**Background**

Companies that guard stations, arcades and offices at night can't staff every round. They need a self-driving indoor security patrol robot. An integrator buys it, loads the maps and messages of one customer's site, and looks after it there. About 50 are built a year.

**Goals**

- Patrol for 6 hours on a charge at an average draw of 130 W, at 0.8 m/s or more.
- Survey everything from the floor to 2.5 m up, 2 m away all round, at least every 2 seconds.
- Send pictures from all four sides, and let a passer-by at the front call and talk to the control room.
- Show text at least 50 mm high, front and rear.
- Stop within 0.6 m from top speed on a damp floor (friction 0.3), and short of a downward stair.
- Stop on touching a person, or by hand from either side at 0.7 to 1.1 m height. Restart only when a guard resets it.
- Let a guard push it away when it has no power.

**Constraints**

- At most 650 mm wide, 700 mm long, 1,450 mm high and 75 kg.
- Turn round in a passage 900 mm wide.
- Climb and hold on a 1:12 ramp. Cross 10 mm sills in both directions.
- Stay upright under a steady push of 80 N at 1.1 m.
- Indoor use, IP20.
- Fit the integrator's dock: four sprung contacts in a rectangle 36 mm wide and 24 mm high, centred 99 mm above the floor, round an upright guide tongue. It charges a 25.6 V battery at 20 A.
- The battery can be changed on site with the sensors and electronics left in place.

The maker assembles and wires in house. It has, or buys in, machining, sheet metal, welding, casting, moulding, plastics forming, printing, extrusions, finishing and circuit boards.

The designer's answer:

## What the floor and the public ask

At the 75 kg limit, a 1:12 ramp pulls back with 75 × 9.81 × 0.083 = 61 N. Rolling at 2% adds 15 N, and a start at 0.8 m/s² adds 60 N. That makes 136 N, or 8.5 N m at each of two 250 mm wheels.

Stopping on a damp floor depends on the load on the braked tyres. The 80 N push gives 88 N m about the floor, which calls for a low mass and a wide stance.

## Choosing the layout

| Question | Option | Result |
|---|---|---|
| Drive | Driven wheels at one end, casters at the other | On this base the far corner sweeps a circle of about 1 m: too wide for 900 mm |
| | Rigid driven pair in the middle, four casters | A 10 mm sill under the front casters lifts the axle 5 mm, and the tyres lose the floor |
| | **Sprung driven pair in the middle, four casters** | Sweeps about 720 mm; the tyres follow 12 mm down |
| Survey | Fixed scanner with a ±15° fan, 1.2 m up | At 2 m it sees only from 0.7 to 1.7 m |
| | **Three tilted planar scanners on a turning head** | Planes inclined at 45°, 60° and 75° sweep floor and ceiling |
| Battery | Between base plate and deck | The gap is 120 mm, the pack's smallest side is 140 mm, and the drives nearly meet in the middle |
| | **In the waist, 291 mm up** | Higher, but slides out sideways |
| Covers | Injection moulded | A large tool for each of eleven shapes, for 50 robots a year |
| | **Vacuum formed** | One-sided tools; openings are routed |

## Wheels that keep their grip

Each wheel sits on a 12 mm aluminium swing arm. Its pivot is 148 mm ahead of the axle and 60 mm above the floor. A coil spring presses with 78 N, which gives 78 × 223/148 = 118 N at the tyre. The drive's own weight adds about 54 N, so each tyre carries 172 N and the casters share the other half of the weight.

The low, distant pivot matters in braking: each newton changes the tyre's load by only 60/148 = 0.4 N. A damper, stiff as it extends, slows the body's rocking.

The motor gives 0.32 × 40 × 0.85 = 10.9 N m through a 40:1 planetary reducer. The driver limits this to 8 N m continuous and 16 N m peak, so the ramp start at 75 kg draws briefly on the peak. At 3,000 rpm the speed is 0.98 m/s.

The axle runs in its own two 6004 bearings, behind an Oldham coupling, so the reducer carries no wheel load. The tyre's middle lies 1 mm from the outer bearing's middle.

## Stopping

A spring-applied brake on each motor gives 0.16 × 40/0.125 = 51 N at the tyre. On a dry floor that is 102/70 = 1.5 m/s², or 0.33 m from top speed. At friction 0.3 each tyre holds 0.3 × (172 − 0.4 × 46) = 46 N. With 0.1 s of delay the robot then stops in 0.46 m.

Floor sensors in the waist dip 40° and meet the floor 0.55 m ahead of the front casters' contact. From 0.98 m/s, the driver's normal 0.8 m/s² ramp would need 0.60 m. At a stair edge the computer must therefore drop the brakes.

Two stop buttons, four safety edges and the brake release lie in two channels on a safety relay. It opens two contactors in series, and only a keyed reset closes them. The base covers slide onto the safety edges, which trip at 0.8 mm and 15 N. A key-locked knob frees both brakes through one Bowden cable.

## Casters on folded bridges

Each caster pair hangs from a hat-shaped bridge. Tactile paving may put about 840 N on one caster, an estimate still to be tested. At the front bridge's screw line that gives 840 × 130 mm over 320 mm³, about 341 MPa. 5 mm S355 would bear this, but the margin is thin: turned outward, the caster's 22 mm trail raises the stress to about 400 MPa, and to 840 × 119/245 = 408 MPa in the narrower rear bridge, past yield. Both bridges are therefore of S500MC, with a yield of 500 MPa. The casters themselves are rated for 80 kg, or 785 N, which such a blow exceeds by 7%: they must be tested under it, or give way to stronger ones.

## The turning head

A hollow spindle runs in two 6808 bearings. A 240 rpm gearmotor and a 4:1 belt turn it at 60 rpm. They give 0.4 × 4 × 0.95 = 1.5 N m, against an estimated need of 0.5 N m. A slip ring inside the spindle carries Ethernet and 12 V. Three scanners and their hub draw 11.8 W, or 1 A of its 2 A.

## A body that any cover fits

Four 20 mm profile posts, 170 mm apart, carry three shelves and the head plate. The 80 N push makes 73 N m at the deck. If the shelves keep the frame square, the posts take it as 214 N each, along their length. The frame's sideways stiffness is to be tested.

Formed ABS varies in size. Printed lugs are therefore bonded in from a fixture, and most are screwed through slots with 2 mm of play each way. Stepped screws hold the panels without squeezing them.

| Pieces | Material | Process and what it asks |
|---|---|---|
| Panels, flanks, waist, base covers, dome | White ABS, 2.5 to 4 mm | Vacuum forming; shapes that leave the tool, openings routed |
| Wheel covers, turret ring | Black ABS | As above |
| Lugs, hoods, tabs, nose blocks, display carriers | PA12 | Powder printing; takes the skin's curves without tools |
| Base plate, deck, shelves, head and rotor plates | Aluminium 6061-T6 | Laser, drilled and tapped; flat |
| Swing arms, pivot blocks | Aluminium 6061-T6 | Laser or saw, then milled bores |
| Housings, spindle, pillars | Aluminium 6061-T6 | Turning; paired bearing seats in one chucking |
| Posts | Aluminium 6063-T6 | Sawn profile |
| Caster bridges | Steel S500MC | Laser, folded |
| Brackets, battery tray | S235 at 4 mm, DC01 at 2 mm | Laser, folded; mostly zinc-plated |
| Ballast plate | S235 at 10 mm | Laser, counterbored; zinc-plated |
| Axles, pins, wheel spacers | Steel C45 | Turning; axle seats ground |
| Charge block, battery rails | Acetal | Milling; rails sawn first |
| Display windows, light diffusers | Acrylic | Formed or bent hot |

Motors, reducers, brakes, wheels, casters, bearings, scanners, cameras, computer and battery are bought.

## Cables, assembly and service

Harnesses climb the posts and pass the shelves in grommets. Motor leads have slack for the springing, and each flank has a 320 mm service loop.

The ballast, the wheel driver, the drives and the casters go on the base plate first, then the deck with its posts, the fitted-out shelves and the head. The base covers, battery, waist, panels, turret and wheel covers follow. For a battery change only the right flank, waist side and strap come off. That flank carries a stop button, so the stop circuit is tested afterwards.

## Check against the brief

| Target | Verdict |
|---|---|
| 650 × 700 × 1,450 mm, 75 kg | Met: 586 × 605 × 1,295 mm, 70 kg |
| Turn in 900 mm | Met: about 720 mm |
| 6 h at 130 W | Met on paper: 780 of 1,024 Wh |
| 0.8 m/s | Met: 0.98 m/s |
| Survey every 2 s, floor to 2.5 m | One turn a second; masking by the head to be tested |
| Pictures on four sides, call and talk | Six cameras, at least one facing each side, and a call button and microphones in front; the speaker faces the rear, so talking from the front is to be tested |
| Text 50 mm high | Met: 16 rows at 4 mm, 64 mm |
| Stop in 0.6 m, and before a stair | 0.46 m by calculation; to be tested. Stair missed in part: the floor beams may miss one met at a slant |
| Stop on touch or by hand, guarded restart | Touch missed in part: only the base covers' ends sense it, not the wheel covers or the body above, which need safety edges too, at most 32 mm thick at the wheels. Buttons at 976 mm; circuit to be tested |
| Push without power | Brake release fitted; to be tested |
| 1:12 ramp | Met on the slope: 57 N at 70 kg, against 102 N of brake; climbing takes about 4.4 of 8 N m a wheel. A sharp crest asks for 9 mm of upward wheel travel against 8: the missing 1 mm presses the tyres down harder and lifts two casters by about 2 mm; to be tested |
| 10 mm sill both ways | Missed in reverse: an estimated 6 to 8 mm from rest. Forward to be tested. For the buyer: may it turn round and cross every sill forward? If not, it needs larger casters, of about 75 × 10/6 = 125 mm; whether these can swivel within the 700 mm length must still be checked |
| 80 N push at 1.1 m | Tips at an estimated 96 N; to be tested |
| IP20 | To be tested |
| Dock | Contact pattern and height met: 36 × 24 mm, centred 99 mm up; docking, and the contacts' heating at 20 A, to be tested |
| Battery change | Met: the 140 mm pack slides out between posts with 150 mm clear; sensors and electronics stay on the frame |

The sprung middle wheels have a price: an estimated 48 to 64 N at 1.1 m, depending on its direction, already lifts two casters, and the body leans until the arms reach their lower buffers. Without ballast the robot would tip at about 90 N. A 10 mm steel plate of 4.7 kg therefore hangs under the base plate: each kilogram adds about 9.81 × 0.15/1.1 = 1.3 N, which makes 96 N. The arm springs keep half the weight on the tyres. At 68 N instead of 78 N they would leave the ballast to the casters alone: sills would become harder, and the damp stop would take 0.50 m. About 5 kg are left for the parts still missing; at 75 kg the damp stop takes 0.49 m. The base covers yield less than 8 mm, far less than the stopping distance, so the scanners must slow the robot near people. Safety-rated scanners low on the base must do this; the speeds, and room for them among casters, safety edges and dock contacts, are still to be worked out. The two floor beams at each end are 216 mm apart and may miss a stair met at a slant. Turned outward, they must meet the floor further ahead and at least 480 + 45 = 525 mm apart, the width over the tyres; a bracket with turned seats, and wider notches in the waist, are still to be worked out. All of the computer's USB sockets are taken, so an integrator's extra sensor needs a hub.

The model below still lacks the turned floor beams, the further safety edges and the low scanners, which hold up its release; so do larger casters, unless the buyer lets it cross every sill forward.

design.py (build123d, millimetres) builds the pieces and their assembly, and ends with product, the parts list, where each made piece names the folder of its shop programs. Its other words: bodies: what moves as one, the first standing still; joins: how the copies of a body hold; joints: a tree, each at 0 in the pose drawn; stops: copies that meet at the end of a range; loops: pins that close a linkage; couples: gears, screws, belts and cables; rolls: how it runs on the floor; springs: their two ends; cables: drawn only; order: each copy with the way it comes from, and how far; show: about six seconds of the product at work; along: threaded on before the wire is fixed; bends: pressed aside as the other moves; limbs: a latch, tab or flap that bends as part of its piece; yearly: how many are made in a year; spec: the ratings, loads, sizes and flows of such a product; drives: what moves each axis; harnesses: wires and cables with their ends, holds and runs, cut to length. Part 1 of 4:

FILE: design.py
"""X lies along the axle, +y is forward."""
from collections import defaultdict
from contextlib import contextmanager
from functools import cache
from math import asin, atan2, cos, degrees, hypot, pi, radians, sin, sqrt, tan

from build123d import *


# Body skin: two tangent arcs turned about z, standing on a square neck
HEIGHT = 1295
WALL, SEAM, BOND, FORMED_EDGE = 3, 1.2, 0.1, 4.5  # formed walls are drawn at their mean thickness
STEP_W, STEP_H, HAIRLINE_W, HAIRLINE_DEPTH = 11, 6, 1, 0.5
BELLY_R, BELLY_Z, UPPER_ARC, LOWER_ARC = 240, 665, 1470, 455
NECK_Z, WAIST_Z, FLANK_Z, SHOULDER_Z = 284, 517, 820, 1116
NECK_W, NECK_CORNER, WAIST_BLEND, NECK_BLEND = 290, 16, 16, 6
COLLAR_Y, TAB_X, TAB_TOP, TAB_CORNER = 96, 100, 335, 16
TAB_SCREW_X, TAB_SCREW_Z, CAP_D, CAP_DEPTH, CAP_BEAD = 118, 312, 14, 2.5, 0.4
SLOT_Y, SLOT_FLOOR, SLOT_ROOF, SLOT_ROUND, SLOT_DRAFT = 156, 451, 496, 20, 3
SCOOP_Y, SCOOP_SLOPE = 197, 62
VENT_Z, VENT, VENT_ANGLES = 507, (7, 3.5), (-37, -24, -8, 8, 24, 37)
LOW_SCREW_Z, MID_SCREW_Z, TOP_SCREW_Z = 528, 801, 1098
SCREW_ANGLE, TOP_SCREW_ANGLE = 39.5, 37
SCREW_HEAD, SCREW_STEP, PANEL_HOLE = 10, (5.5, 3.3), 6.5  # the step seats on the bracket, so the panel is held but not squeezed

# Openings in the panels
CAMERA_Z, CAMERA_D, CAMERA_R, CAMERA_BOSS_D = 1082, 27, 185, 33
PORT_D, PORT_ANGLE, PORT_T, PORT_FLANGE = 38, 30.5, 6, (42, 2)
LAMP_Z, LAMP_HOLE, LAMP_SEAT_D, LAMP_DEPTH = 1027, 22, 30, 4
CALL_Z, CALL_HOLE, BARREL_PLAY = 975, 22, 0.5  # cut-outs to IEC 60947-5-1
STOP_Z, STOP_X, STOP_HOLE, STOP_SEAT_H = 976, 187, 16, 34
DISPLAY_Z, DISPLAY_W, DISPLAY_H, DISPLAY_CORNER, INLAY_GAP = 857, 266, 82, 5, 0.6
GRILLE_Z, GRILLE_PITCH, GRILLE_SLOT, GRILLE_LENGTHS = 711, 20, 5, (80, 110, 122, 122, 110, 80)
GRILLE_DOT_Z, GRILLE_DOT_L = 649, 9
HATCH_Z, HATCH_W, HATCH_H, HATCH_CORNER, HATCH_RIM = 584, 124, 88, 10, 6
NOTCH_W, NOTCH_H, PULL_TAB = 34, 10, (22, 6)
MIC_X, MIC_Z, SONAR_Y, SONAR_Z, CLUSTER_PITCH, CLUSTER_HOLE = 40, 1004, 21, 845, 6.5, 3

# Base skin
BASE_WALL, BASE_DRAFT, SKIRT_Z = 4, 3, 45
BASE_X, BASE_FRONT, BASE_REAR, TAPER_Y, TAIL_X = 245, 303, 289, 140, 191
FRONT_CORNER, REAR_CORNER, TAPER_BLEND, BASE_EDGE = 74, 32, 200, 31
APEX_Z, HOOD_SLOPE, CROWN_R = 305, 22, 330
NOSE_Y, NOSE_SLOPE, NOSE_R = 255, 42, 110
CHANNEL_W, CHANNEL_Y, CHANNEL_Z, CHANNEL_SLOPE = 112, 254, 146, 41
RECESS_W, RECESS_Y, RECESS_Z, BLEND = 150, 270, 178, 24
BLOCK_W, BLOCK_H, BLOCK_Z, BLOCK_Y, BOSS_RIM, BOSS_Y = 72, 62, 99, 303, 7, 290
ARCH_X, ARCH_W, ARCH_H = 130, 96, 9
GUARD_R, GUARD_Z, GUARD_EDGE_R, GUARD_EDGE_X, GUARD_X, GUARD_IN_X = 152, 116, 143, 278, 293, 206

# Turret skin
RING_Z, RING_R, RING_CROWN, DOME_Z, DOME_R, TURRET_WALL = 1119, 167, 3.4, 1242, 105, 2.5
POD_R, POD_Z, POD_TILTS, HOOD_OUT = 140, 1177, {0: 60, 120: 75, 240: 45}, 39
HOOD_FACE, HOOD_ROOT, HOOD_DEPTH, HOOD_TOP, HOOD_LAND = (80, 84, 20, -6), (150, 156, 50, 20), 62, 1238, 1
HOOD_RUN_ON = {240: 5}  # the most upright hood's flanks run on, so that its rim seats on the ring all round
TURRET_POSE, DOME_SCREW_TILT, SCANNER_WINDOW = 20, 47, (44, 60)
DOME_SPHERE = (DOME_R ** 2 + (HEIGHT - DOME_Z) ** 2) / (2 * (HEIGHT - DOME_Z))

# Chassis
SIDES = (-1, 1)
CORNERS = [(sx, sy) for sy in SIDES for sx in SIDES]
CLEAR = {3: 3.4, 4: 4.5, 5: 5.5, 6: 6.6, 8: 9}
SHEET, STOUT, CLINCH_HOLE = 2, 4, 5.4
SLOT_PLAY, SLOT_WASHER = 2, 0.8  # each way in the slots that take up a formed cover's scatter
PLATE_Z, PLATE_T, PLATE_W, PLATE_L, TONGUE_W, TONGUE_L, TONGUE_ROOT, ARM_NOTCH = 57, 8, 408, 270, 108, 480, 40, (22, 85)
EDGE_BREAK, OPEN_HOLES = 0.4, (4, CLEAR[5], 6)  # under the skirt a hand meets the base plate's outline, and the holes that no screw head covers
DECK_Z, DECK_T, DECK_CORNER, DECK_EYE = 185, 6, 40, (52, 110)
BALLAST, BALLAST_HOLES, BALLAST_SINK = (300, 200, 10), (260, 160), (11, 6)  # 4.7 kg, clear of the screw heads and the cable tie under the base plate
FLOOR, DECK_TOP = PLATE_Z + PLATE_T, DECK_Z + DECK_T
PILLAR_X, PILLAR_Y, PILLAR_D = 85, 118, 20
CASTERS = {"rear": (135, 205), "front": (168, 228)}
CASTER_D, CASTER_H, CASTER_TRAIL, CASTER_HOLES, CASTER_PLATE, CASTER_SEAT = 75, 95, 22, 48, 2.5, 68
BRIDGE_T, BRIDGE_BEND, BRIDGE_WEB, BRIDGE_HOLES, EAR_X, EAR_W, EAR_GAP = 5, 8, 64, (76, 44), 132, 40, 31
BRIDGES = {"rear": (205, 72, BASE_REAR - EAR_GAP), "front": (196, 90, BASE_FRONT - EAR_GAP)}  # middle, width, tip of the ears
BUMPER_BACK, BUMPER_LEG, BUMPER_T, JAW_L, JAW_NOTCH = 8, 10, 11, 8, (16, 6)
BATTERY, HANDLE, END_HANDLE_Z = (260, 140, 210), (110, 32, 8), 185
TRAY_PILLAR, TRAY_HOLES, TRAY_L, TRAY_H, TRAY_PLAY = (16, 90), (220, 56), 264, 30, 0.3
TRAY_WALL_END, FLARE_X, FLARE_ANGLE, FLARE_FOOT = 100, 108, 20, 8
GLIDE, GLIDE_Y, GLIDE_HOLES, GLIDE_RAMP = (TRAY_L, 20, 8), 52, 180, 15
TRAY_Z = DECK_TOP + TRAY_PILLAR[1]
BATTERY_Z = TRAY_Z + SHEET + GLIDE[2]  # just above the base covers' neck
STRAP_Z, STRAP_W, STRAP_PLAY, PAD, PAD_SQUEEZE, END_POCKET = 405, 30, 1.5, (90, 20, 20), 1, (100, 26, 12)
SHORT_STANDOFF, STANDOFF_D, STANDOFF_FLARE, TOE_SCREW, TOE_T = (165, 56), 18, 28, 19, 3
NECK_LUG_Y, NECK_LUG_W, NECK_LUG_HOLES, NECK_LUG_T, NECK_LUG_WEB = 122, 60, 40, 6, 3
BOW_FOOT, BOW_TOE, BOW_TOE_T = (189, 116), (196, 127), 11
BLOCK_L, BLOCK_HOLES, CONTACTS, POCKET = 47, 60, (36, 24), (58, 48, 6)
CONTACT_COLLAR, COLLAR_L, STUD_OUT, STUD_WASHER, STUD_NUT, RING_LUG = 11, 8, 22, 1, 4.7, 1

# Wheel drives: x of each station along the axle
AXLE_Z, TYRE_D, TYRE_W, TYRE_SHOULDER, RIM_D, TRACK = 125, 250, 45, 19, 200, 480
ARM_X, ARM_T, ARM_BOSS, ARM_ROOT, ARM_EYE, SPRING_Y, TAIL_Z = 164, 12, 42, 30, 14, -75, 109
PIVOT_Y, PIVOT_Z = 148, 60  # far ahead and low: a newton of drive or braking changes the tyre's load by 0.4 N
BUMP, DROOP, BUMP_BUFFER, DROOP_BUFFER = 3.2, 4.6, 12, 6  # at the tyre: rubber from 5 up, metal at 8 up, rubber at 12 down
BUFFER_Y, ANVIL_W, ANVIL_H = -6, 42, 43
BUMP_STOP_Y, BUMP_STOP_H, BUMP_STOP_HOLES, BUMP_STOP_EAR = (8, 98), 11, (52, 90), 9
DAMPER_Y, DAMPER_LOW, DAMPER_HIGH, DAMPER_D, DAMPER_L, DAMPER_STROKE, DAMPER_PIN = 72, 93, 175, 15, 58, 16, (10, 20)
DAMPER_THREAD, DAMPER_EYE_D, DAMPER_EYE_W = (8, 13), 16, 19.5  # 0.5 of end play on the shoulder screws
REDUCER_L, MOTOR_L, BRAKE_L, ENCODER_L, RATIO = 55, 60, 26, 14, 40  # 0.98 m/s at 3000 rpm
REDUCER_PILOT, REDUCER_PCD, MOTOR_HOLES, BRAKE_PCD, ENCODER_PCD, HOUSING_PCD = 40, 52, 50, 47, 30, 70
BRAKE_DISC_PLAY = 0.04  # a sliding fit on the motor's rear shaft
COUPLING_X, HOUSING_X, AXLE_X, BEARING_X, HUB_X, HUB_END = 169.5, 171, 191, (214, 235), 254, 274
PIVOT_BLOCK, PIVOT_BLOCK_X, PIVOT_HOLES, PIVOT_HOLES_BACK, BUSH_D, PIN_X = (50, 65, 30), 134, (32, 20), 33, 18, 103
KNUCKLE = PIVOT_Y - PLATE_L / 2
COUPLING_D, COUPLING_L, COUPLING_HUB, TENON = 32, 42, 16, (8, 4)
LEVER_Z, LEVER_L, LEVER_SWING, RELEASE_PULL = -12, 64, 8, 18  # the first half of the swing is free play, which takes up the springing
RELEASE_X, RELEASE_L, RELEASE_DECK, RELEASE_SHELF, BOWDEN_HOLE = -36, 40, (115, -88), (-41, -120), 12
KEYS = {5: (14, 10.5, 3), 6: (20, 72, 3.5)}  # DIN 6885 width: shaft, middle along the axle, depth
KEY_L, WEB_HOLES, WEB_PCD, WEB_HOLE_D = 16, 6, 120, 30
SPRING_D, SPRING_WIRE, SPRING_COILS, SPRING_FREE, SEAT_T = 30, 2.2, 8, 126, 3  # 78 N as fitted: 172 N on each tyre, half the weight on the casters
SPRING_L = DECK_Z - TAIL_Z - 2 * SEAT_T

# Body frame
POST, POST_AT, POST_PLAY, CLEAT, CLEAT_DROP, CLEAT_SCREW_X = 20, 85, 1, (20, 20, 30), 22, 4
DOWEL, DOWEL_DROP, DOWEL_IN, DOWEL_HOLE = (4, 20), 7, 7, 4.1
LOWER_SHELF, MIDDLE_SHELF, UPPER_SHELF, SHELF_T, SHELF_R, UPPER_SHELF_R = 549, 784, 908, 4, 218, 196
SHELVES = (LOWER_SHELF, MIDDLE_SHELF, UPPER_SHELF)
HEAD_Z, HEAD_T, HEAD_R, HEAD_EYE = 1050, 5, 176, 92
HEAD_TOP = HEAD_Z + HEAD_T
TRUNK_Y, GROMMET_D, BOARD_T, BOARD_LIFT = 117, 32, 1.6, 6
POWER_BOARD, INTERFACE_BOARD, LIGHT_BOARD = (130, 110), (110, 80), (160, 26)
WAIST_PLATE_Y, WAIST_FOOT_Y, WAIST_FOOT_W, WAIST_W, LIGHT_Z = 136, 188, 124, 166, 477
FLOOR_SENSOR, FLOOR_SENSOR_X, FLOOR_SENSOR_Y, FLOOR_SENSOR_Z = (36, 11, 42), 108, 178, 485
FLOOR_SENSOR_DIP, ROOF_NOTCH_Y = 40, 174  # the beams meet the floor 450 ahead of the base
SPEAKER_Y, SPEAKER_PCD, RAIL_Y, RAIL_L, RAIL_HOLES, FAN_X, FAN_HOLES = 215, 116, 165, 130, 112, 148, 50
PANEL_LUG, COLLAR_LUG, SIDE_LUG_R, SIDE_LUG_ANGLE = (40, 34), (76, 186), 207, 15
SENSOR_HOLES, FOOT_HOLES, FOOT_BACK, BRACKET_W, NECK_BRACKET_W = 22, 18, 17, 18, 28
SONAR_R, SONAR_CASE, SONAR_EYE, SONAR_SEAL, HORN_THROAT, HORN_FLARE = 203, 10, 18, (26, 2), 20, 30
MATRIX, MATRIX_R, MATRIX_Z, MATRIX_GAP, MATRIX_DRIVER = (256, 64, 2), 224.5, 859.5, 1.5, (44, 18, 12)
CARRIER_T, CARRIER_RIBS, CARRIER_FOOT_R, CARRIER_FOOT = 4, 120, 189, 30

# Turret drive
TURRET_HOUSING_Z, TURRET_BEARINGS, SPINDLE_Z, PULLEY_Z, CODE_RING_Z = 1024, (1027, 1051), 1012, 1066, 1092
ROTOR_Z, ROTOR_T, ROTOR_R, ROTOR_LUG_R, SPINDLE_PCD, TURRET_PCD = 1122, 4, 158, 146, 62, 82
BELT_PITCH, BELT_W, PULLEY_TEETH, BELT_CENTRES, MOTOR_ANGLE, TURRET_MOTOR_PCD = 3, 9, (20, 80), 69, 315, 31
SLIP_RING_Z, SLIP_RING_PCD, SCANNER_W, SCANNER_HOLES, SCANNER_FOOT_R = 1005, 35, 50, 40, 112
CODE_RING_D, READ_HEAD_L, READ_GAP = 64, 19.2, 0.8

# Turned pieces as steps of (diameter, where it ends)
AXLE = [(13.98, 21), (20.01, 35), (25, 44), (20.01, 56), (19.98, 82.5)]  # k6 seats for two 6004
HOUSING, HOUSING_BORE = [(39.97, 5), (84, 13), (56, 81)], [(35, 43), (42, 81)]  # H7 seat for two 6004
WHEEL, WHEEL_BORE = [(RIM_D, TYRE_W), (50, 56.5)], [(184, 36.5), (20, 56.5)]
WHEEL_SPACER, WHEEL_SPACER_BORE = [(26, 7)], [(20.2, 7)]
PIVOT_PIN = [(15.95, 57.1), (24, 61), (15.98, 72.5)]
SPRING_SEAT = [(32, SEAT_T), (23, 14)]
CONTACT = [(5, STUD_OUT - COLLAR_L + 2), (8.04, STUD_OUT + BLOCK_L - POCKET[2]), (10, STUD_OUT + BLOCK_L - 2)]
TURRET_HOUSING, TURRET_HOUSING_BORE = [(61.7, 31), (94, 34)], [(48, 3), (52, 34)]  # H7 seat for two 6808
TURRET_SPACER, TURRET_SPACER_BORE = [(51.9, 17)], [(48, 17)]
SPINDLE, SPINDLE_BORE = [(39.98, 38), (40.01, 46), (42.98, 72), (49.96, 88), (53, 102), (74, 110), (33.8, 113)], [(25, 113)]
# Grooves as (diameter, start, width): DIN 472 42, DIN 6799 12, and the relief of M40 x 1.5
HOUSING_GROOVE, PIN_GROOVE, SPINDLE_RELIEF = (44.5, 76, 1.85), (12, 3.55, 1.35), (37.7, 11.5, 3)

# Plugs as (width, height, depth in the socket)
PLUGS = {"XT60": (15.5, 8.2, 8), "Mini-Fit 2x4": (18, 9.6, 9), "RJ45": (13.5, 13, 13), "USB-A": (16, 8, 12), "jack": (8, 8, 14),
         "JST VH 2": (7.9, 8.5, 7), "pluggable 3.81 4": (16.1, 11, 6), **{f"JST PH {n}": (1.8 + 2 * n, 4.5, 4.5) for n in (4, 6)},
         **{f"JST XH {n}": (2.3 + 2.5 * n, 5.7, 5) for n in (2, 3, 4, 8)}, **{f"JST GH {n}": (1.2 + 1.25 * n, 4.2, 3) for n in (3, 4, 5)}}
CLAMP_PITCH, CLAMP_D, CLAMP_DEPTH, CLAMP_AMPS = 10, 5.5, 12, 25  # pairs of screw clamps for ferrules to 6 mm2
KEYHOLE = (7, 1.8, 3)  # main switch, reset and brake release are keyed alike
X, Y, Z = Vector(1, 0, 0), Vector(0, 1, 0), Vector(0, 0, 1)

# Cased units as (length, width, height), and every bought unit's sockets as (plug, mouth, way out, row)
CASES = {"Wheel driver": (124, 76, 30), "Inertial unit": (36, 36, 14), "Amplifier": (70, 50, 24), "Computer": (140, 120, 58),
         "Network switch": (90, 56, 26), "Router": (84, 60, 26), "Turret driver": (70, 44, 22), "Scanner hub": (50, 44, 12)}
SOCKETS = {
    "Battery": {name: (plug, (BATTERY[0] / 2, y, z), X, Y) for name, plug, y, z in
                (("out", "XT60", -45, 150), ("charge", "XT60", -40, 80), ("pilot", "JST XH 2", -15, 80), ("bus", "JST GH 3", 45, 150))},
    "Bumper": {"contacts": ("JST PH 4", (0, -BUMPER_LEG - 3, BRIDGE_T / 2 + 7.5), Z, X)},
    "Wheel motor stator": {"phases": ("Mini-Fit 2x4", (38, 0, -48), X, Z)},
    "Brake body": {"coil": ("JST XH 2", (33, 0, -13), X, Z)},
    "Encoder case": {"signal": ("JST GH 5", (23, 0, -7), X, Z)},
    "Wheel driver": {**{f"{what} {k}": (plug, (side * x, 26, 30), Z, X) for k, side in enumerate(SIDES, 1)
                        for what, plug, x in (("phases", "Mini-Fit 2x4", 50), ("brake", "JST XH 2", 31), ("encoder", "JST GH 5", 15))},
                     "supply": ("XT60", (30, 38, 20), Y, X), "enable": ("JST XH 2", (8, 38, 20), Y, X), "bus": ("JST GH 3", (-30, 38, 20), Y, X)},
    "Inertial unit": {"usb": ("JST GH 4", (0, -10, 14), Z, X)},
    "Breaker": {"poles": ("ferrule", (0, 0, -40), -Z, X)},
    "Contactor": {"in": ("ferrule", (0, -26, 66), Z, X), "out": ("ferrule", (0, 26, 66), Z, X),
                  "mirror": ("JST XH 2", (0, 7, 66), Z, X), "coil": ("JST XH 2", (0, -7, 66), Z, X)},
    "Safety relay": {name: ("pluggable 3.81 4", (0, -27 + 18 * k, 80), Z, X) for k, name in enumerate(("supply", "outputs", "reset", "stop"))},
    "Reset button": {"contacts": ("JST XH 2", (0, 0, -26), -Z, X)},
    "Release body": {"contacts": ("JST PH 4", (5, 0, -RELEASE_L), -Z, Y)},
    "Amplifier": {"supply": ("JST XH 2", (10, -14, 24), Z, X), "line": ("jack", (-22, -8, 24), Z, X), "out": ("JST XH 2", (-24, 14, 24), Z, X)},
    "Speaker": {"coil": ("JST XH 2", (0, 0, -46), -Z, X)},
    "Computer": {**{f"front {k}": ("USB-A", (-33 + 22 * k, 60, 14), Y, X) for k in range(4)}, **{f"rear {k}": ("USB-A", (-33 + 22 * k, -60, 14), -Y, X) for k in range(4)},
                 **{name: ("JST GH 3", (x, 60, 36), Y, X) for name, x in (("wheel bus", -55), ("battery bus", -40), ("serial", 30), ("turret bus", 50))},
                 "lan": ("RJ45", (30, -60, 36), -Y, X), "line": ("jack", (-50, -60, 36), -Y, X), "supply": ("JST VH 2", (-70, -20, 36), -X, Y),
                 "stopped": ("JST XH 2", (70, 20, 36), X, Y)},
    "Fan": {"supply": ("JST XH 2", (0, -33, 20), Z, X)},
    "Display": {"supply": ("JST XH 2", (-10, 0, -MATRIX_DRIVER[2]), -Z, X), "data": ("JST GH 3", (10, 0, -MATRIX_DRIVER[2]), -Z, X)},
    "Network switch": {**{f"port {k}": ("RJ45", (-30 + 20 * k, 8, 26), Z, X) for k in range(3)}, "supply": ("JST XH 2", (-34, -14, 26), Z, X)},
    "Router": {"lan": ("RJ45", (-20, -12, 26), Z, X), "supply": ("JST XH 2", (-30, 14, 26), Z, X)},
    "Turret driver": {"motor": ("JST XH 8", (-18, 12, 22), Z, X), "encoder": ("JST GH 5", (6, 12, 22), Z, X),
                      "bus": ("JST GH 3", (24, 12, 22), Z, X), "supply": ("JST XH 2", (26, -8, 22), Z, X)},
    "Turret motor case": {"phases": ("JST XH 8", (0, 25, -58), Y, Z)},
    "Scanner hub": {**{f"scanner {k}": ("JST PH 6", (-16 + 16 * k, 12, 12), Z, X) for k in range(3)}, "ring": ("JST PH 6", (0, -12, 12), Z, X)},
    "Read head": {"signal": ("JST GH 5", (0, 0, 0), -Z, X)},
    **{unit: {"signal": ("JST GH 4", (0, 0, 0), -Z, X)} for unit in ("Camera", "Sonar", "Microphones")},
    "Floor sensor": {"signal": ("JST GH 3", (0, 0, 0), -Z, X)},
    "Lamp": {"supply": ("JST XH 2", (0, 0, -20), -Z, X)},
    "Call button": {"contacts": ("JST XH 4", (0, 0, -26), -Z, X)},
    "Stop button": {"contacts": ("JST XH 4", (0, 0, -26), -Z, X)},
}
LEADS = {"Slip ring case": ((0, 0, 0), -Z), "Slip ring rotor": ((0, 0, 46), Z), "Scanner": ((0, 0, 0), -Z)}


# ---------------------------------------------------------------- shared features

UP, DOWN = (Align.CENTER, Align.CENTER, Align.MIN), (Align.CENTER, Align.CENTER, Align.MAX)
FLIP = Rot(180, 0, 0)


def facing(at, way):
    """A place whose z points the given level way, and whose y points up."""
    return Plane(at, x_dir=Z.cross(way), z_dir=way).location


def ring(pcd, count, start=0, z=0):
    return [Rot(0, 0, start + 360 * k / count) * Pos(pcd / 2, 0, z) for k in range(count)]


def grid(across, along, z=0):
    return [Pos(x, y, z) for y in sorted({-along / 2, along / 2}) for x in sorted({-across / 2, across / 2})]


def holes(d, depth, places):
    with Locations(*places):
        Hole(d / 2, depth)


def disc(d, low, high, mode=Mode.ADD):
    with Locations((0, 0, low)):
        Cylinder(d / 2, high - low, align=UP, mode=mode)


def slab(across, along, low, high, corner=0, at=(0, 0), mode=Mode.ADD):
    with BuildSketch(Pos(*at, low)) as outline:
        RectangleRounded(across, along, corner) if corner else Rectangle(across, along)
    extrude(outline.sketch, amount=high - low, mode=mode)


def stepped(steps, inside=False, edge=0.5):
    """The outline (r, z) of a stepped shaft or bore, with a lead-in on every edge."""
    points, start, way = [], 0, -1 if inside else 1
    for k, (d, end) in enumerate(steps):
        proud = lambda other: not 0 <= other < len(steps) or way * (d - steps[other][0]) > 2 * edge
        points += [(d / 2 - way * edge, start), (d / 2, start + edge)] if proud(k - 1) else [(d / 2, start)]
        points += [(d / 2, end - edge), (d / 2 - way * edge, end)] if proud(k + 1) else [(d / 2, end)]
        start = end
    return points


def turned(steps, bore=None, groove=None):
    with BuildPart() as blank:
        with BuildSketch(Plane.XZ):
            Polygon(*stepped(steps), *(stepped(bore, True) if bore else [(0, 0), (0, steps[-1][1])])[::-1], align=None)
            if groove:
                d, start, width = groove
                outside = not bore or d - bore[-1][0] > 5
                with Locations((d / 2, start)):
                    Rectangle(4, width, align=(Align.MIN if outside else Align.MAX, Align.MIN), mode=Mode.SUBTRACT)
        revolve(axis=Axis.Z)
    return blank.part


def folded(path, width, thickness=SHEET, radius=None):
    """Sheet bent along a middle line in xz; the inside radius is one thickness unless given."""
    with BuildPart() as strip:
        with BuildSketch(Plane.XZ):
            with BuildLine():
                FilletPolyline(*path, radius=(radius or thickness) + thickness / 2)
            trace(line_width=thickness)
        extrude(amount=width / 2, both=True)
    return strip.part


def sockets(unit):
    """A shrouded socket, or a pair of screw clamps, at each of a bought unit's connections."""
    for plug, at, out, row in SOCKETS[unit].values():
        with Locations(Plane(at, x_dir=row, z_dir=out)):
            if plug == "ferrule":
                holes(CLAMP_D, CLAMP_DEPTH, grid(CLAMP_PITCH, 0))  # without their screws
                continue
            w, h, depth = PLUGS[plug]
            Box(w + 1.6, h + 1.6, depth + 3, align=DOWN)
            Box(w + 0.4, h + 0.4, depth, align=DOWN, mode=Mode.SUBTRACT)
            with Locations((0, 0, -1)):
                Box(w / 2, 1, depth, align=DOWN)  # contacts


# ---------------------------------------------------------------- skins

def skin_at(z, wall=0):
    """Radius of the body at a height, and the angle by which it leans in there."""
    lean = asin((z - BELLY_Z) / (UPPER_ARC - wall))
    return BELLY_R - UPPER_ARC + (UPPER_ARC - wall) * cos(lean), degrees(lean)


def on_skin(angle, z, out=0):
    """A place on the body: its z points out of the skin, its y up the skin."""
    r, lean = skin_at(z)
    return Rot(0, 0, angle) * Pos(r, 0, z) * Rot(0, 90 - lean, 0) * Rot(0, 0, 90) * Pos(0, 0, out)


def radial(angle, r, z):
    """A place whose z points level away from the robot's axis, and whose y points up."""
    return Rot(0, 0, angle) * Pos(r, 0, z) * Plane.YZ.location


@cache
def spindle_skin(wall=0):
    """The body's spindle; with a wall, the room inside it."""
    lean = asin((WAIST_Z - BELLY_Z) / UPPER_ARC)
    knee = (BELLY_R - UPPER_ARC + (UPPER_ARC - wall) * cos(lean), BELLY_Z + (UPPER_ARC - wall) * sin(lean))
    hub = (knee[0] - (LOWER_ARC - wall) * cos(lean), knee[1] - (LOWER_ARC - wall) * sin(lean))
    low, high = NECK_Z - 20, SHOULDER_Z + 40
    foot, top = (hub[0] + sqrt((LOWER_ARC - wall) ** 2 - (hub[1] - low) ** 2), low), (skin_at(high, wall)[0], high)
    with BuildPart() as skin:
        with BuildSketch(Plane.XZ.rotated((0, 0, 180))):
            with BuildLine():
                RadiusArc(top, knee, UPPER_ARC - wall)
                RadiusArc(knee, foot, LOWER_ARC - wall)
                Polyline(foot, (0, low), (0, high), top)
            make_face()
        revolve(axis=Axis.Z)
    return skin.part


@cache
def panel_skin(kind, wall=0):
    """The spindle with the dishes, boss and groove of one panel, which faces +x."""
    if kind == "lower flank":
        return spindle_skin(wall)
    with BuildPart() as skin:
        add(spindle_skin(wall))
        with BuildSketch(Plane(on_skin(0, LAMP_Z, -LAMP_DEPTH - wall))):
            Circle(LAMP_SEAT_D / 2 + wall * tan(radians(20)))
        extrude(amount=15, taper=-50, mode=Mode.SUBTRACT)
        if kind == "front":
            with BuildSketch(Plane(on_skin(0, CALL_Z, -1 - wall))):
                Circle(18 + wall * tan(radians(15)))
            extrude(amount=8, taper=-60, mode=Mode.SUBTRACT)
        else:
            with BuildSketch(Plane(radial(0, CAMERA_R - wall, CAMERA_Z))):
                Circle(CAMERA_BOSS_D / 2 - wall * tan(radians(27.5)))
            extrude(amount=-16, taper=-35)
        if kind == "upper flank":
            with BuildSketch(Plane.XZ) as groove:
                with Locations(Location((STOP_X - wall, STOP_Z), 90)):
                    Trapezoid(STOP_SEAT_H + 2 * wall * tan(radians(37.5)) + 100 * tan(radians(15)), 50, 75, align=(Align.CENTER, Align.MAX))
                fillet(groove.vertices().group_by(Axis.X)[0], 8 + wall)
            extrude(amount=200, both=True, mode=Mode.SUBTRACT)
        rims = [edge for edge in creases(skin.part, 0) if (at := edge @ 0.5).Z < HEAD_Z and hypot(at.X, at.Y) > skin_at(at.Z, wall)[0] - 0.05]
        fillet(rims, FORMED_EDGE - wall)
    return skin.part


@cache
def waist_skin(wall=0):
    """Spindle and neck, with the light slot toward +y."""
    with BuildPart() as skin:
        add(spindle_skin(wall).rotate(Axis.Z, 45))
        with BuildSketch(Plane.XY.offset(NECK_Z - 30)):
            RectangleRounded(NECK_W - 2 * wall, NECK_W - 2 * wall, NECK_CORNER - wall)
        extrude(amount=170)
        fillet([edge for edge in creases(skin.part, NECK_Z) if edge.center().Z < WAIST_Z], WAIST_BLEND + wall)
        with BuildSketch(Plane.YZ) as slot:
            draft = tan(radians(SLOT_DRAFT))
            lip, end = SLOT_FLOOR - (SCOOP_Y - SLOT_Y) * draft, SCOOP_Y + 50
            Polygon((SLOT_Y, SLOT_FLOOR), (SCOOP_Y, lip), (end, lip - 50 * tan(radians(SCOOP_SLOPE))),
                    (end, SLOT_ROOF + (end - SLOT_Y) * draft), (SLOT_Y, SLOT_ROOF), align=None)
            for corner, radius in (((SLOT_Y, SLOT_FLOOR), SLOT_ROUND), ((SLOT_Y, SLOT_ROOF), 4), ((SCOOP_Y, lip), 12)):
                fillet(slot.vertices().sort_by_distance(corner)[0], radius)
            if wall:
                offset(amount=wall, kind=Kind.INTERSECTION)
        extrude(amount=BELLY_R, both=True, mode=Mode.SUBTRACT)
        fillet([edge for edge in creases(skin.part, 0) if edge.center().Y > SLOT_Y - wall - 1 and edge.center().Z < WAIST_Z], FORMED_EDGE - wall)
    return skin.part


def hood_outline(wall):
    """The base from the side: a crown over the wheels, two slopes and a rounded nose at each end."""
    apex = APEX_Z - wall / cos(radians(HOOD_SLOPE))
    half, mean = radians(NOSE_SLOPE - HOOD_SLOPE) / 2, radians(NOSE_SLOPE + HOOD_SLOPE) / 2
    y = NOSE_Y - wall / cos(half) * sin(mean)
    z = apex - y * tan(radians(HOOD_SLOPE))
    side = [(y + 100, 0), (y + 100, z - 100 * tan(radians(NOSE_SLOPE))), (y, z)]
    with BuildSketch(Plane.YZ) as outline:
        Polygon(*side, (0, apex), *[(-u, v) for u, v in side[::-1]], align=None)
        fillet(outline.vertices().group_by(Axis.Y)[-2], NOSE_R - wall)
        fillet(outline.vertices().sort_by(Axis.Y)[-1], CROWN_R - wall)
    return outline.sketch


def hollow_between_lobes(wall, front):
    """The channel down the front, or the shallow recess at the rear: a floor between two sloping sides."""
    flare, deep = radians(25 if front else 35), 70
    half = (CHANNEL_W if front else RECESS_W) / 2 + wall * tan(pi / 4 - flare / 2)
    with BuildPart() as hollow:
        with BuildLine(Plane.YZ) as floor:
            if front:
                FilletPolyline((CHANNEL_Y, 0), (CHANNEL_Y - 8, CHANNEL_Z), (CHANNEL_Y - 238, CHANNEL_Z + 230 * tan(radians(CHANNEL_SLOPE))), radius=50)
            else:
                FilletPolyline((-RECESS_Y, 0), (-RECESS_Y + 10, RECESS_Z), (-RECESS_Y + 70, RECESS_Z + 80), radius=50)
        start, way = floor.line.wires()[0] @ 0, floor.line.wires()[0] % 0
        with BuildSketch(Plane(start, (1 if front else -1, 0, 0), way)) as section:
            Polygon((-half, -wall), (half, -wall), (half + deep * tan(flare), deep - wall), (-half - deep * tan(flare), deep - wall), align=None)
            fillet(section.vertices().group_by(Axis.Y)[0], BLEND + wall)
        sweep(path=floor.line)
    return hollow.part


def base_neck(wall):
    with BuildPart() as neck:
        with BuildSketch(Plane.XY.offset(150)):
            RectangleRounded(NECK_W - 2 * wall + 14, NECK_W - 2 * wall + 14, NECK_CORNER - wall + 7)
        extrude(amount=NECK_Z - 130 - wall, taper=BASE_DRAFT)
    return neck.part


@cache
def base_skin(wall=0):
    with BuildPart() as skin:
        with BuildSketch(Plane.XY.offset(SKIRT_Z - 20)) as plan:
            side = [(TAIL_X, -BASE_REAR), (BASE_X, -TAPER_Y), (BASE_X, BASE_FRONT)]
            Polygon(*side, *[(-x, y) for x, y in side[::-1]], align=None)
            fillet(plan.vertices().group_by(Axis.Y)[1], TAPER_BLEND)
            fillet(plan.vertices().group_by(Axis.Y)[0], REAR_CORNER + 4)
            fillet(plan.vertices().group_by(Axis.Y)[-1], FRONT_CORNER)
            if wall:
                offset(amount=-wall)
        extrude(amount=APEX_Z, taper=BASE_DRAFT)
        extrude(hood_outline(wall), amount=BASE_X + 10, both=True, mode=Mode.INTERSECT)
        fillet(creases(skin.part, SKIRT_Z), BASE_EDGE - wall)
        for front in (True, False):
            add(hollow_between_lobes(wall, front), mode=Mode.SUBTRACT)
            fillet(creases(skin.part, SKIRT_Z), BLEND - wall)
        add(base_neck(wall))
        fillet([edge for edge in creases(skin.part, SKIRT_Z) if edge.center().Z < NECK_Z], NECK_BLEND + wall)
    return skin.part


def creases(part, above):
    """The sharp edges of a solid that reach above a height."""
    normals = {}
    for face in part.faces():
        for edge in face.edges():
            if edge.length > 0.01 and max((edge @ t).Z for t in (0, 0.5, 1)) > above:
                normals.setdefault(edge, []).append(face.normal_at(edge @ 0.5))
    return [edge for edge, n in normals.items() if len(n) == 2 and abs(n[0].dot(n[1])) < 0.9995]


# ---------------------------------------------------------------- covers

# Each body panel's foot, top, and the step of its seams at the shoulder
PANELS = {"front": (WAIST_Z + SEAM / 2, SHOULDER_Z, -STEP_W), "rear": (WAIST_Z + SEAM / 2, SHOULDER_Z, -STEP_W),
          "upper flank": (FLANK_Z + SEAM / 4, SHOULDER_Z, STEP_W), "lower flank": (WAIST_Z + SEAM / 2, FLANK_Z - SEAM / 4, 0)}


def seam_plane(side):
    return Plane((0, 0, 0), x_dir=(-1, side, 0), z_dir=(side, 1, 0))


def beyond_seam(kind):
    """What is trimmed off a panel's side, seen square to the seam: across it, and up."""
    low, high, step = PANELS[kind]
    edge, knee = -SEAM / 2, high - STEP_H + SEAM / 2 * (1 if step > 0 else -1)
    with BuildSketch() as waste:
        jog = [(edge + step, knee), (edge, knee)] if step else []
        Polygon((edge, low - 10), (90, low - 10), (90, high + 10), (edge + step, high + 10), *jog, align=None)
        if step:
            fillet(waste.vertices().group_by(Axis.Y)[1], 2.2)
    return waste.sketch


def cluster(y, z):
    """Nineteen holes in a hexagon."""
    return [(y + CLUSTER_PITCH * (i + j / 2), z + CLUSTER_PITCH * j * sin(pi / 3)) for i in range(-2, 3) for j in range(-2, 3) if abs(i + j) < 3]


def panel_screws(kind):
    rows = {"upper flank": [(TOP_SCREW_ANGLE, TOP_SCREW_Z)], "lower flank": [(SCREW_ANGLE, LOW_SCREW_Z), (SCREW_ANGLE, MID_SCREW_Z)]}
    return [(side * angle, z) for angle, z in rows.get(kind, [(SCREW_ANGLE, LOW_SCREW_Z)]) for side in (-1, 1)]


def panel_holes(kind):
    """What is drilled square to the skin: place and diameter."""
    holes = [(on_skin(*screw), PANEL_HOLE) for screw in panel_screws(kind)]
    if kind != "lower flank":
        holes.append((on_skin(0, LAMP_Z, -LAMP_DEPTH), LAMP_HOLE + BARREL_PLAY))
    if kind == "front":
        holes += [(on_skin(0, CALL_Z, -1), CALL_HOLE + BARREL_PLAY), *[(on_skin(side * PORT_ANGLE, CAMERA_Z), PORT_D) for side in (-1, 1)]]
    return holes


def hatch_outline(inset=0):
    with BuildSketch() as outline:
        with Locations((0, HATCH_Z)):
            RectangleRounded(HATCH_W - 2 * inset, HATCH_H - 2 * inset, HATCH_CORNER - inset)
        with Locations((0, HATCH_Z - NOTCH_H)):
            RectangleRounded(NOTCH_W - 2 * inset, HATCH_H - 2 * inset, 7 - inset)
    return outline.sketch


def panel_openings(kind):
    """What is routed along x, seen from outside."""
    with BuildSketch(Plane.YZ) as openings:
        with Locations((0, CAMERA_Z)):
            Circle(CAMERA_D / 2)
        if kind == "upper flank":
            with Locations((0, STOP_Z)):
                Circle(STOP_HOLE / 2 + 0.1)
            with Locations(*cluster(-SONAR_Y, SONAR_Z), *cluster(SONAR_Y, SONAR_Z)):
                Circle(CLUSTER_HOLE / 2)
        else:
            with Locations((0, DISPLAY_Z)):
                RectangleRounded(DISPLAY_W, DISPLAY_H, DISPLAY_CORNER)
        if kind == "front":
            with Locations(*cluster(-MIC_X, MIC_Z), *cluster(MIC_X, MIC_Z)):
                Circle(CLUSTER_HOLE / 2)
        if kind == "rear":
            for k, length in enumerate(GRILLE_LENGTHS):
                with Locations((0, GRILLE_Z + (k - 2.5) * GRILLE_PITCH)):
                    SlotOverall(length, GRILLE_SLOT)
            with Locations((0, GRILLE_DOT_Z)):
                SlotOverall(GRILLE_DOT_L, GRILLE_SLOT)
            add(hatch_outline())
    return openings.sketch


def body_panel(kind):
    low, high, _ = PANELS[kind]
    with BuildPart() as panel:
        add(panel_skin(kind))
        with Locations((BELLY_R / 2 + 60, 0, (low + high) / 2)):
            Box(BELLY_R - 60, 360, high - low, mode=Mode.INTERSECT)
        for side in SIDES:
            seam = seam_plane(side)
            extrude(seam * beyond_seam(kind), amount=side * (BELLY_R + 10), dir=seam.z_dir, mode=Mode.SUBTRACT)
        add(panel_skin(kind, WALL), mode=Mode.SUBTRACT)
        for place, d in panel_holes(kind):
            with Locations(place):
                Cylinder(d / 2, 16, mode=Mode.SUBTRACT)
        if kind != "lower flank":
            extrude(panel_openings(kind), amount=BELLY_R + 10, dir=X, mode=Mode.SUBTRACT)
        if kind in ("front", "rear"):  # the flanks' joint line runs on to the display
            with BuildSketch(Plane.XZ):
                with Locations((HAIRLINE_DEPTH - skin_at(FLANK_Z)[0], FLANK_Z)):
                    Rectangle(WALL, HAIRLINE_W, align=(Align.MAX, Align.CENTER))
            revolve(axis=Axis.Z, mode=Mode.SUBTRACT)
    return panel.part


def make_front_panel():
    return body_panel("front")


def make_rear_panel():
    return body_panel("rear")


def make_upper_flank():
    return body_panel("upper flank")


def make_lower_flank():
    return body_panel("lower flank")


def patch(outline, outer, inner):
    """The layer between two depths under the skin, within an outline seen along x."""
    with BuildPart() as layer:
        extrude(Plane.YZ.offset(100) * outline, amount=BELLY_R, dir=X)
        add(spindle_skin(outer), mode=Mode.INTERSECT)
        add(spindle_skin(inner), mode=Mode.SUBTRACT)
    return layer.part


def field(width, height, z, corner):
    with BuildSketch() as outline:
        with Locations((0, z)):
            RectangleRounded(width, height, corner)
    return outline.sketch


def window_outline():
    return field(DISPLAY_W - 2 * INLAY_GAP, DISPLAY_H - 2 * INLAY_GAP, DISPLAY_Z, DISPLAY_CORNER)


def make_display_window():
    return patch(window_outline(), 0, WALL)


def make_window_ledge():
    """Bonded behind the panel; the display window is bonded onto it."""
    outer, inner = (field(DISPLAY_W + 2 * lap, DISPLAY_H + 2 * lap, DISPLAY_Z, DISPLAY_CORNER) for lap in (7, -5))
    return patch(outer - inner, WALL + BOND, WALL + 2)


def make_port_window():
    with BuildPart() as window:
        disc(PORT_D - 2 * BOND, 0, PORT_T)
        disc(PORT_FLANGE[0], 0, PORT_FLANGE[1])  # stops against the panel's inside
    return window.part


def make_joint_strip():
    """Joins a flank's halves, and leads the sonar's sender and receiver each through a horn of its own to the holes."""
    throats = Plane.YZ.offset(SONAR_R + SONAR_CASE + SONAR_SEAL[1])
    with BuildPart() as strip:
        add(patch(field(220, 18, FLANK_Z, 3) + field(4 * SONAR_Y + 2, 50, SONAR_Z - 3, 8), WALL, WALL + 2))
        for d, mode in ((SONAR_SEAL[0], Mode.ADD), (HORN_THROAT, Mode.SUBTRACT)):
            with BuildSketch(throats):
                with Locations(*[(side * SONAR_Y, SONAR_Z) for side in SIDES]):
                    Circle(d / 2)
            extrude(amount=13, taper=-HORN_FLARE, mode=mode)
        add(spindle_skin(WALL + BOND), mode=Mode.INTERSECT)
    return strip.part


CATCH_X, CATCH_W, CATCH_T, CATCH_BARB, CATCH_Z = 222, 30, 1, 0.8, HATCH_H / 2 - HATCH_RIM - 4


def make_hatch_frame():
    with BuildPart() as frame:
        add(patch(field(HATCH_W + 10, HATCH_H + 18, HATCH_Z - 4, HATCH_CORNER), WALL + BOND, WALL + 2))
        add(patch(hatch_outline(INLAY_GAP) - hatch_outline(HATCH_RIM - 1), 0, WALL + 1))
        for z in (HATCH_Z + side * (CATCH_Z + 1.5) for side in SIDES):
            with Locations((CATCH_X, 0, z)):
                Box(skin_at(z, WALL + 1.4)[0] - CATCH_X, CATCH_W + 4, 3, align=(Align.MIN, Align.CENTER, Align.CENTER))
        extrude(Plane.YZ * field(HATCH_W - 20, 2 * CATCH_Z, HATCH_Z, 3), amount=BELLY_R, dir=X, mode=Mode.SUBTRACT)
    return frame.part


def make_hatch():
    inset = HATCH_RIM - 1 + INLAY_GAP
    height = HATCH_H - 2 * inset
    with BuildPart() as hatch:
        add(patch(field(HATCH_W - 2 * inset, height, HATCH_Z, HATCH_CORNER - inset), 0, WALL + BOND))
        add(patch(field(PULL_TAB[0], 2 * PULL_TAB[1], HATCH_Z - height / 2, 1), 0.4, WALL - 1))  # pull tab, with room for a nail behind it
        with BuildSketch(Plane.XZ):  # snap arms, whose 45 degree backs let go at a pull of about 16 N
            for side in SIDES:
                root = skin_at(HATCH_Z + side * CATCH_Z, WALL / 2)[0]
                barb = [(CATCH_X, 0), (CATCH_X - CATCH_BARB, CATCH_BARB), (CATCH_X - 1.3, CATCH_BARB), (CATCH_X - 3.5, -0.2)]
                arm = [(root, 0), *barb, (CATCH_X - 3.5, -CATCH_T), (root, -CATCH_T)]
                Polygon(*[(x, HATCH_Z + side * (CATCH_Z + up)) for x, up in arm[::side]], align=None)
        extrude(amount=CATCH_W / 2, both=True)
    return hatch.part


def insert_holes(*places):
    with Locations(*places):
        Hole(2.5, 9.5)


def make_panel_lug():
    """Bonded in an end panel with its rib against the edge. It bears on the head plate, and the flank shuts it in."""
    top, low = HEAD_TOP - 1, HEAD_TOP - 1 - PANEL_LUG[1]
    with BuildPart() as lug:
        with BuildSketch(Plane.XZ) as section:
            Polygon((HEAD_R + BOND, top), (HEAD_R + BOND, HEAD_Z - 3), (skin_at(low, 2 * WALL)[0], low), (BELLY_R, low), (BELLY_R, top), align=None)
        for width, depth in ((PANEL_LUG[0], WALL + BOND), (SEAM - 2 * BOND, WALL / 2)):
            extrude(section.sketch, amount=width / 2, both=True)
            add(spindle_skin(depth), mode=Mode.INTERSECT)
    return lug.part


def collar_tabs(grow):
    with BuildSketch(Plane.XZ) as tabs:
        with Locations(*[(side * (TAB_X + grow + 120), TAB_TOP - grow - 100) for side in SIDES]):
            RectangleRounded(240, 200, TAB_CORNER - grow)
    return tabs.sketch


def collar_zone(grow):
    """What belongs to the collar toward +y: all beyond its seam, less the two corner tabs."""
    with BuildPart() as zone:
        with BuildSketch(Plane.XZ.offset(-COLLAR_Y + grow)):
            Rectangle(600, 1200)
        extrude(amount=-200)
        extrude(collar_tabs(grow), amount=400, dir=Y, mode=Mode.SUBTRACT)
    return zone.part


def light_opening():
    with BuildSketch(Plane.XZ) as opening:
        with Locations((0, LIGHT_Z + 4)):
            RectangleRounded(LIGHT_BOARD[0] - 10, 14, 3.5)
    return opening.sketch


def sensor_notches():
    """In the slot's back wall and roof; they slide over the floor sensors."""
    with BuildSketch(Plane.XZ) as notches:
        with Locations(*[(side * FLOOR_SENSOR_X, FLOOR_SENSOR_Z + 5.5) for side in SIDES]):
            RectangleRounded(FLOOR_SENSOR[0] + 2, 22, 3.5)
    return notches.sketch


def collar_vents():
    """Six short upright slots above the light."""
    with BuildSketch(Plane.XZ) as vents:
        with Locations(*[(on_skin(90 + angle, VENT_Z).position.X, VENT_Z) for angle in VENT_ANGLES]):
            SlotOverall(*VENT, rotation=90)
    return vents.sketch


def make_waist_collar():
    with BuildPart() as collar:
        add(waist_skin())
        with Locations((0, 0, (NECK_Z + WAIST_Z) / 2)):
            Box(600, 600, WAIST_Z - NECK_Z - SEAM, mode=Mode.INTERSECT)
        add(collar_zone(-SEAM / 2), mode=Mode.INTERSECT)
        add(waist_skin(WALL), mode=Mode.SUBTRACT)
        extrude(light_opening(), amount=SLOT_Y + 2, dir=Y, mode=Mode.SUBTRACT)
        extrude(sensor_notches(), amount=ROOF_NOTCH_Y, dir=Y, mode=Mode.SUBTRACT)
        extrude(collar_vents(), amount=BELLY_R, dir=Y, mode=Mode.SUBTRACT)
    return collar.part


def make_collar_lug():
    """Bonded onto the light slot's roof, and screwed to a slot in the lower shelf."""
    roof = SLOT_ROOF + (COLLAR_LUG[1] - SLOT_Y) * tan(radians(SLOT_DRAFT)) + WALL + BOND
    with BuildPart() as lug:
        with BuildSketch():
            RectangleRounded(14, 14, 3)
        with BuildSketch(Location((0, 0, roof - LOWER_SHELF + SHELF_T), (SLOT_DRAFT, 0, 0))):
            RectangleRounded(24, 24, 3)
        loft()
        insert_holes((0, 0, 0))
    return lug.part


def make_waist_side():
    with BuildPart() as side:
        add(waist_skin())
        with Locations((BELLY_R, 0, (NECK_Z + WAIST_Z) / 2)):
            Box(BELLY_R, 2 * COLLAR_Y - SEAM, WAIST_Z - NECK_Z - SEAM, mode=Mode.INTERSECT)
        add(waist_skin(WALL), mode=Mode.SUBTRACT)
    return side.part


def make_side_lug():
    """Bonded into a waist side, and screwed to a slot in the lower shelf."""
    x, top = SIDE_LUG_R, LOWER_SHELF - SHELF_T
    with BuildPart() as lug:
        with BuildSketch(Plane.XZ):
            Polygon((x - 7, top), (x - 7, top - 16), (x + 8, WAIST_Z - 40), (x + 30, WAIST_Z - 40), (x + 30, WAIST_Z - 2), (x + 15, WAIST_Z - 2), (x + 7, top), align=None)
        extrude(amount=6, both=True)
        add(spindle_skin(WALL + BOND), mode=Mode.INTERSECT)
        insert_holes((x, 0, top))
    return lug.part


def make_corner_tab(side=1):
    """Carries a waist side round a corner of the neck; a piece of its own."""
    half, low = NECK_W / 2, NECK_Z + SEAM / 2
    with BuildPart() as tab:
        slab(NECK_W, NECK_W, low, TAB_TOP, NECK_CORNER)
        slab(NECK_W - 2 * WALL, NECK_W - 2 * WALL, low, TAB_TOP, NECK_CORNER - WALL, mode=Mode.SUBTRACT)
        slab(half, half, low, TAB_TOP, at=(half, side * (COLLAR_Y - SEAM / 2 + BOND + half / 2)), mode=Mode.INTERSECT)
        extrude(collar_tabs(SEAM / 2), amount=NECK_W, both=True, mode=Mode.INTERSECT)
        slab(2, 26, low, TAB_SCREW_Z, at=(half - WALL - BOND - 1, side * COLLAR_Y))  # lap for the adhesive
        slab(2, 12, low, TAB_SCREW_Z, at=(half - WALL, side * (COLLAR_Y + 7)))
        slab(24, 2.6, low, TAB_SCREW_Z, at=(TAB_X, side * (half - WALL - 1.5)))  # backs the collar's foot
        slab(11, 2, low, TAB_SCREW_Z, at=(TAB_X + 6.5, side * (half - WALL)))
        with Locations(facing((TAB_SCREW_X, side * half, TAB_SCREW_Z), Y * side)):
            with Locations((0, 0, -4)):
                Cylinder(9, 4)
            CounterBoreHole(CLEAR[4] / 2, CAP_D / 2, CAP_DEPTH, 8)
            disc(CAP_D + 2 * CAP_BEAD + 0.4, -CAP_DEPTH, -1, Mode.SUBTRACT)  # groove for the cap's bead
    return tab.part


def make_mirrored_corner_tab():
    return make_corner_tab(-1)


def rear_openings():
    """The charging block's window and the two arches over the casters."""
    with BuildSketch(Plane.XZ.offset(RECESS_Y - 14)) as openings:
        with Locations((0, BLOCK_Z)):
            RectangleRounded(BLOCK_W + 2 * SEAM, BLOCK_H + 2 * SEAM, 6 + SEAM)
        arch = (ARCH_W ** 2 / 4 + ARCH_H ** 2) / (2 * ARCH_H)
        with Locations(*[(side * ARCH_X, SKIRT_Z + ARCH_H - arch) for side in SIDES]):
            Circle(arch)
    return openings.sketch


def wheel_arch():
    with BuildSketch(Plane.YZ) as arch:
        with Locations((0, GUARD_Z)):
            Circle(GUARD_R + 3)
    return arch.sketch


def base_cover(end):
    """One of the two halves that meet over the wheels."""
    with BuildPart() as cover:
        add(base_skin())
        with Locations((0, end * (200 + SEAM / 2), (SKIRT_Z + NECK_Z - SEAM / 2) / 2)):
            Box(600, 400, NECK_Z - SEAM / 2 - SKIRT_Z, mode=Mode.INTERSECT)
        add(base_skin(BASE_WALL), mode=Mode.SUBTRACT)
        for side in SIDES:
            extrude(Pos(side * GUARD_IN_X, 0, 0) * wheel_arch(), amount=50, dir=X * side, mode=Mode.SUBTRACT)
        if end < 0:
            extrude(rear_openings(), amount=60, dir=-Y, mode=Mode.SUBTRACT)
    return cover.part


def make_front_base_cover():
    return base_cover(1)


def make_rear_base_cover():
    return base_cover(-1)

def make_contact_bezel():
    """The boss round the charging block, bonded to the rear cover."""
    with BuildPart() as bezel:
        with BuildSketch(Plane.XZ.offset(BOSS_Y)):
            with Locations((0, BLOCK_Z)):
                RectangleRounded(BLOCK_W + 2 * BOSS_RIM, BLOCK_H + 2 * BOSS_RIM, 8)
        extrude(amount=-30, taper=-11)
        fillet(bezel.edges().group_by(Axis.Y)[0], 3)
        add(hollow_between_lobes(-BOND, False), mode=Mode.INTERSECT)
        extrude(rear_openings(), amount=60, dir=-Y, mode=Mode.SUBTRACT)
    return bezel.part


def make_short_standoff():
    """Props the base cover's top on the deck; its forked toe slides under a stepped screw."""
    fork, tip = SCREW_STEP[0] / 2 + 0.2, -TOE_SCREW - 8
    with BuildPart() as standoff:
        Cone(STANDOFF_D / 2, STANDOFF_FLARE / 2, APEX_Z - DECK_TOP, align=UP)
        extrude(Pos(0, -SHORT_STANDOFF[1], -DECK_TOP) * hood_outline(BASE_WALL + BOND), amount=STANDOFF_D, both=True, mode=Mode.INTERSECT)
        with BuildSketch(Plane.YZ):
            Polygon((tip, 0), (0, 0), (0, TOE_T), (tip + 4, TOE_T), (tip, TOE_T / 2), align=None)
        extrude(amount=STANDOFF_D / 2 - 1, both=True)
        with BuildSketch():
            side = [(fork + 3, tip), (fork, tip + 5), (fork, -TOE_SCREW + 7)]
            Polygon(*side, *[(-x, y) for x, y in side[::-1]], align=None)
        extrude(amount=TOE_T, mode=Mode.SUBTRACT)
    return standoff.part


def make_nose_block():
    """Leads a push on the base cover onto the safety edge on the caster bridge's ear."""
    draft, jaw = tan(radians(BASE_DRAFT)), BUMPER_T / 2
    wall = EAR_GAP - BASE_WALL - BOND - (CASTER_H + BRIDGE_T / 2 - SKIRT_Z + 20) * draft
    mouth = [(BUMPER_BACK, jaw), (-4, jaw), (-JAW_L, jaw + 2), (-JAW_L, jaw + 4), (BUMPER_BACK + 4, jaw + 5), (wall - 4, EAR_W / 2)]
    with BuildPart() as block:
        with BuildSketch(Plane.YZ):
            Polygon(*[(y, -z) for y, z in mouth], *[(wall - z * draft, z) for z in (-EAR_W / 2, EAR_W / 2)], *mouth[::-1], align=None)
        extrude(amount=EAR_W / 2, both=True)
        slab(*JAW_NOTCH, 0, EAR_W / 2, at=(0, JAW_NOTCH[1] / 2 - JAW_L), mode=Mode.SUBTRACT)  # passes the edge's socket as the nose yields
    return block.part


NECK_LUG_FEET = [Pos(0, NECK_LUG_Y, DECK_TOP) * at for at in grid(NECK_LUG_HOLES, 0, NECK_LUG_T)]


def make_neck_lug():
    """Holds a base cover home by two screws in slots. Its web is a leaf spring that lets the cover yield onto its safety edges."""
    wall, heel, low, high = NECK_W / 2 - BASE_WALL, NECK_LUG_Y + 8, NECK_Z - 32, NECK_Z - 4
    with BuildPart() as lug:
        with BuildSketch(Plane.YZ):
            Polygon((NECK_LUG_Y - 8, DECK_TOP), (heel + NECK_LUG_WEB, DECK_TOP), (heel + NECK_LUG_WEB, DECK_TOP + NECK_LUG_T),
                    (wall - 5 + NECK_LUG_WEB, low), (wall + 2, low + 4), (wall + 2, high), (wall - 5, high), (wall - 5, low),
                    (heel, DECK_TOP + NECK_LUG_T), (NECK_LUG_Y - 8, DECK_TOP + NECK_LUG_T), align=None)
        extrude(amount=NECK_LUG_W / 2, both=True)
        add(base_neck(BASE_WALL + BOND), mode=Mode.INTERSECT)
        with BuildSketch(*NECK_LUG_FEET):
            SlotCenterToCenter(2 * SLOT_PLAY, CLEAR[4], rotation=90)
        extrude(amount=-NECK_LUG_T, mode=Mode.SUBTRACT)
    return lug.part


@cache
def guard_skin(wall=0):
    """The wheel cover's crowned drum, about an axis along x."""
    rise, edge = GUARD_X - GUARD_EDGE_X, (GUARD_EDGE_X, GUARD_EDGE_R)
    with BuildPart() as skin:
        with BuildSketch(Plane(origin=(0, 0, GUARD_Z), x_dir=X, z_dir=Y)) as section:
            with BuildLine():
                rim = [(BASE_X - 65, GUARD_R + 60 * tan(radians(BASE_DRAFT))), (BASE_X - 5, GUARD_R), edge]
                Polyline(*[(x, -r) for x, r in rim[::-1]], *rim)
                SagittaArc(edge, (edge[0], -edge[1]), rise)
            make_face()
            fillet(section.vertices().group_by(Axis.X)[-1], 7)
            if wall:
                offset(amount=-wall, kind=Kind.INTERSECTION)
            Rectangle(2 * GUARD_X + 10, 400, align=(Align.CENTER, Align.MIN), mode=Mode.INTERSECT)
        revolve(axis=Axis((0, 0, GUARD_Z), X))
    return skin.part


def make_wheel_cover():
    with BuildPart() as cover:
        add(guard_skin())
        add(guard_skin(WALL), mode=Mode.SUBTRACT)
        split(bisect_by=Plane.YZ.offset(GUARD_IN_X))
        split(bisect_by=Plane.XY.offset(SKIRT_Z))
    return cover.part


BOW_INSERTS = [Pos(BOW_TOE[0], side * BOW_TOE[1], FLOOR) * FLIP for side in SIDES]


def make_wheel_cover_bow():
    """Bonded in the wheel cover's rim. Two forks slide under stepped screws on the deck, and two toes are screwed from under the base plate."""
    (x, y), outer, fork = BOW_FOOT, GUARD_IN_X + 9, SCREW_STEP[0] / 2 + 0.4
    tip = x - 9
    with BuildPart() as bow:
        with BuildSketch(Plane.YZ.offset(outer)):
            with Locations((0, FLOOR)):
                Rectangle(400, 300, align=(Align.CENTER, Align.MIN))
            with Locations((0, GUARD_Z)):
                Circle(GUARD_R - 9, mode=Mode.SUBTRACT)
        extrude(amount=-10)
        with BuildSketch(*[Plane((0, side * (y + 4), DECK_TOP), X, -Y) for side in SIDES]):
            Polygon((tip + 3, 0), (outer, 0), (outer, 3 * TOE_T), (x + 7, TOE_T), (tip + 3, TOE_T), (tip, TOE_T - 1), (tip, 1), align=None)
        extrude(amount=12, both=True)
        with BuildSketch(*grid(0, 2 * y, DECK_TOP)):
            prong = [(tip, fork + 2), (tip + 4, fork), (x + 4, fork)]
            Polygon(*[(u, -v) for u, v in prong], *prong[::-1], align=None)
        extrude(amount=TOE_T, mode=Mode.SUBTRACT)
        for side in SIDES:
            slab(outer - x, 24, FLOOR, FLOOR + BOW_TOE_T, at=((x + outer) / 2, side * (BOW_TOE[1] + 6)))
        insert_holes(*BOW_INSERTS)
        add(guard_skin(WALL + BOND), mode=Mode.INTERSECT)
    return bow.part


def pod(angle, out=0):
    """A scanner's seat on the turret: z along the scanner's axis, y up its hood."""
    return Rot(0, 0, angle) * Pos(POD_R, 0, POD_Z) * Rot(0, POD_TILTS[angle], 0) * Rot(0, 0, 90) * Pos(0, 0, out)


def hood(angle, wall):
    depth = HOOD_DEPTH + HOOD_RUN_ON.get(angle, 0)
    root = [a + (b - a) * depth / HOOD_DEPTH for a, b in zip(HOOD_FACE, HOOD_ROOT)]
    with BuildPart() as bulge:
        for (w, h, r, up), out in ((HOOD_FACE, HOOD_OUT), (root, HOOD_OUT - depth)):
            with BuildSketch(pod(angle, out - wall)):
                with Locations((0, up)):
                    RectangleRounded(w - 1.4 * wall, h - 1.4 * wall, r - 0.7 * wall)
        loft()
        fillet(bulge.faces().sort_by_distance(pod(angle, HOOD_OUT).position)[0].edges(), 9 - wall)
        split(bisect_by=Plane.XY.offset(HOOD_TOP - wall), keep=Keep.BOTTOM)
    return bulge.part


def ring_skin(wall=0):
    """The turret's crowned cone, carried on past both its edges."""
    foot, top = Vector(RING_R, RING_Z), Vector(DOME_R, DOME_Z)
    centre = Edge.make_three_point_arc(foot, (foot + top) / 2 + (top - foot).cross(Z).normalized() * RING_CROWN, top).arc_center
    radius = (foot - centre).length - wall
    low, high = ((centre.X + sqrt(radius ** 2 - (z - centre.Y) ** 2), z) for z in (RING_Z - 12, DOME_Z + 12))
    with BuildPart() as skin:
        with BuildSketch(Plane.XZ.rotated((0, 0, 45))):
            with BuildLine():
                RadiusArc(high, low, radius)
                Polyline(low, (0, low[1]), (0, high[1]), high)
            make_face()
        revolve(axis=Axis.Z)
    return skin.part
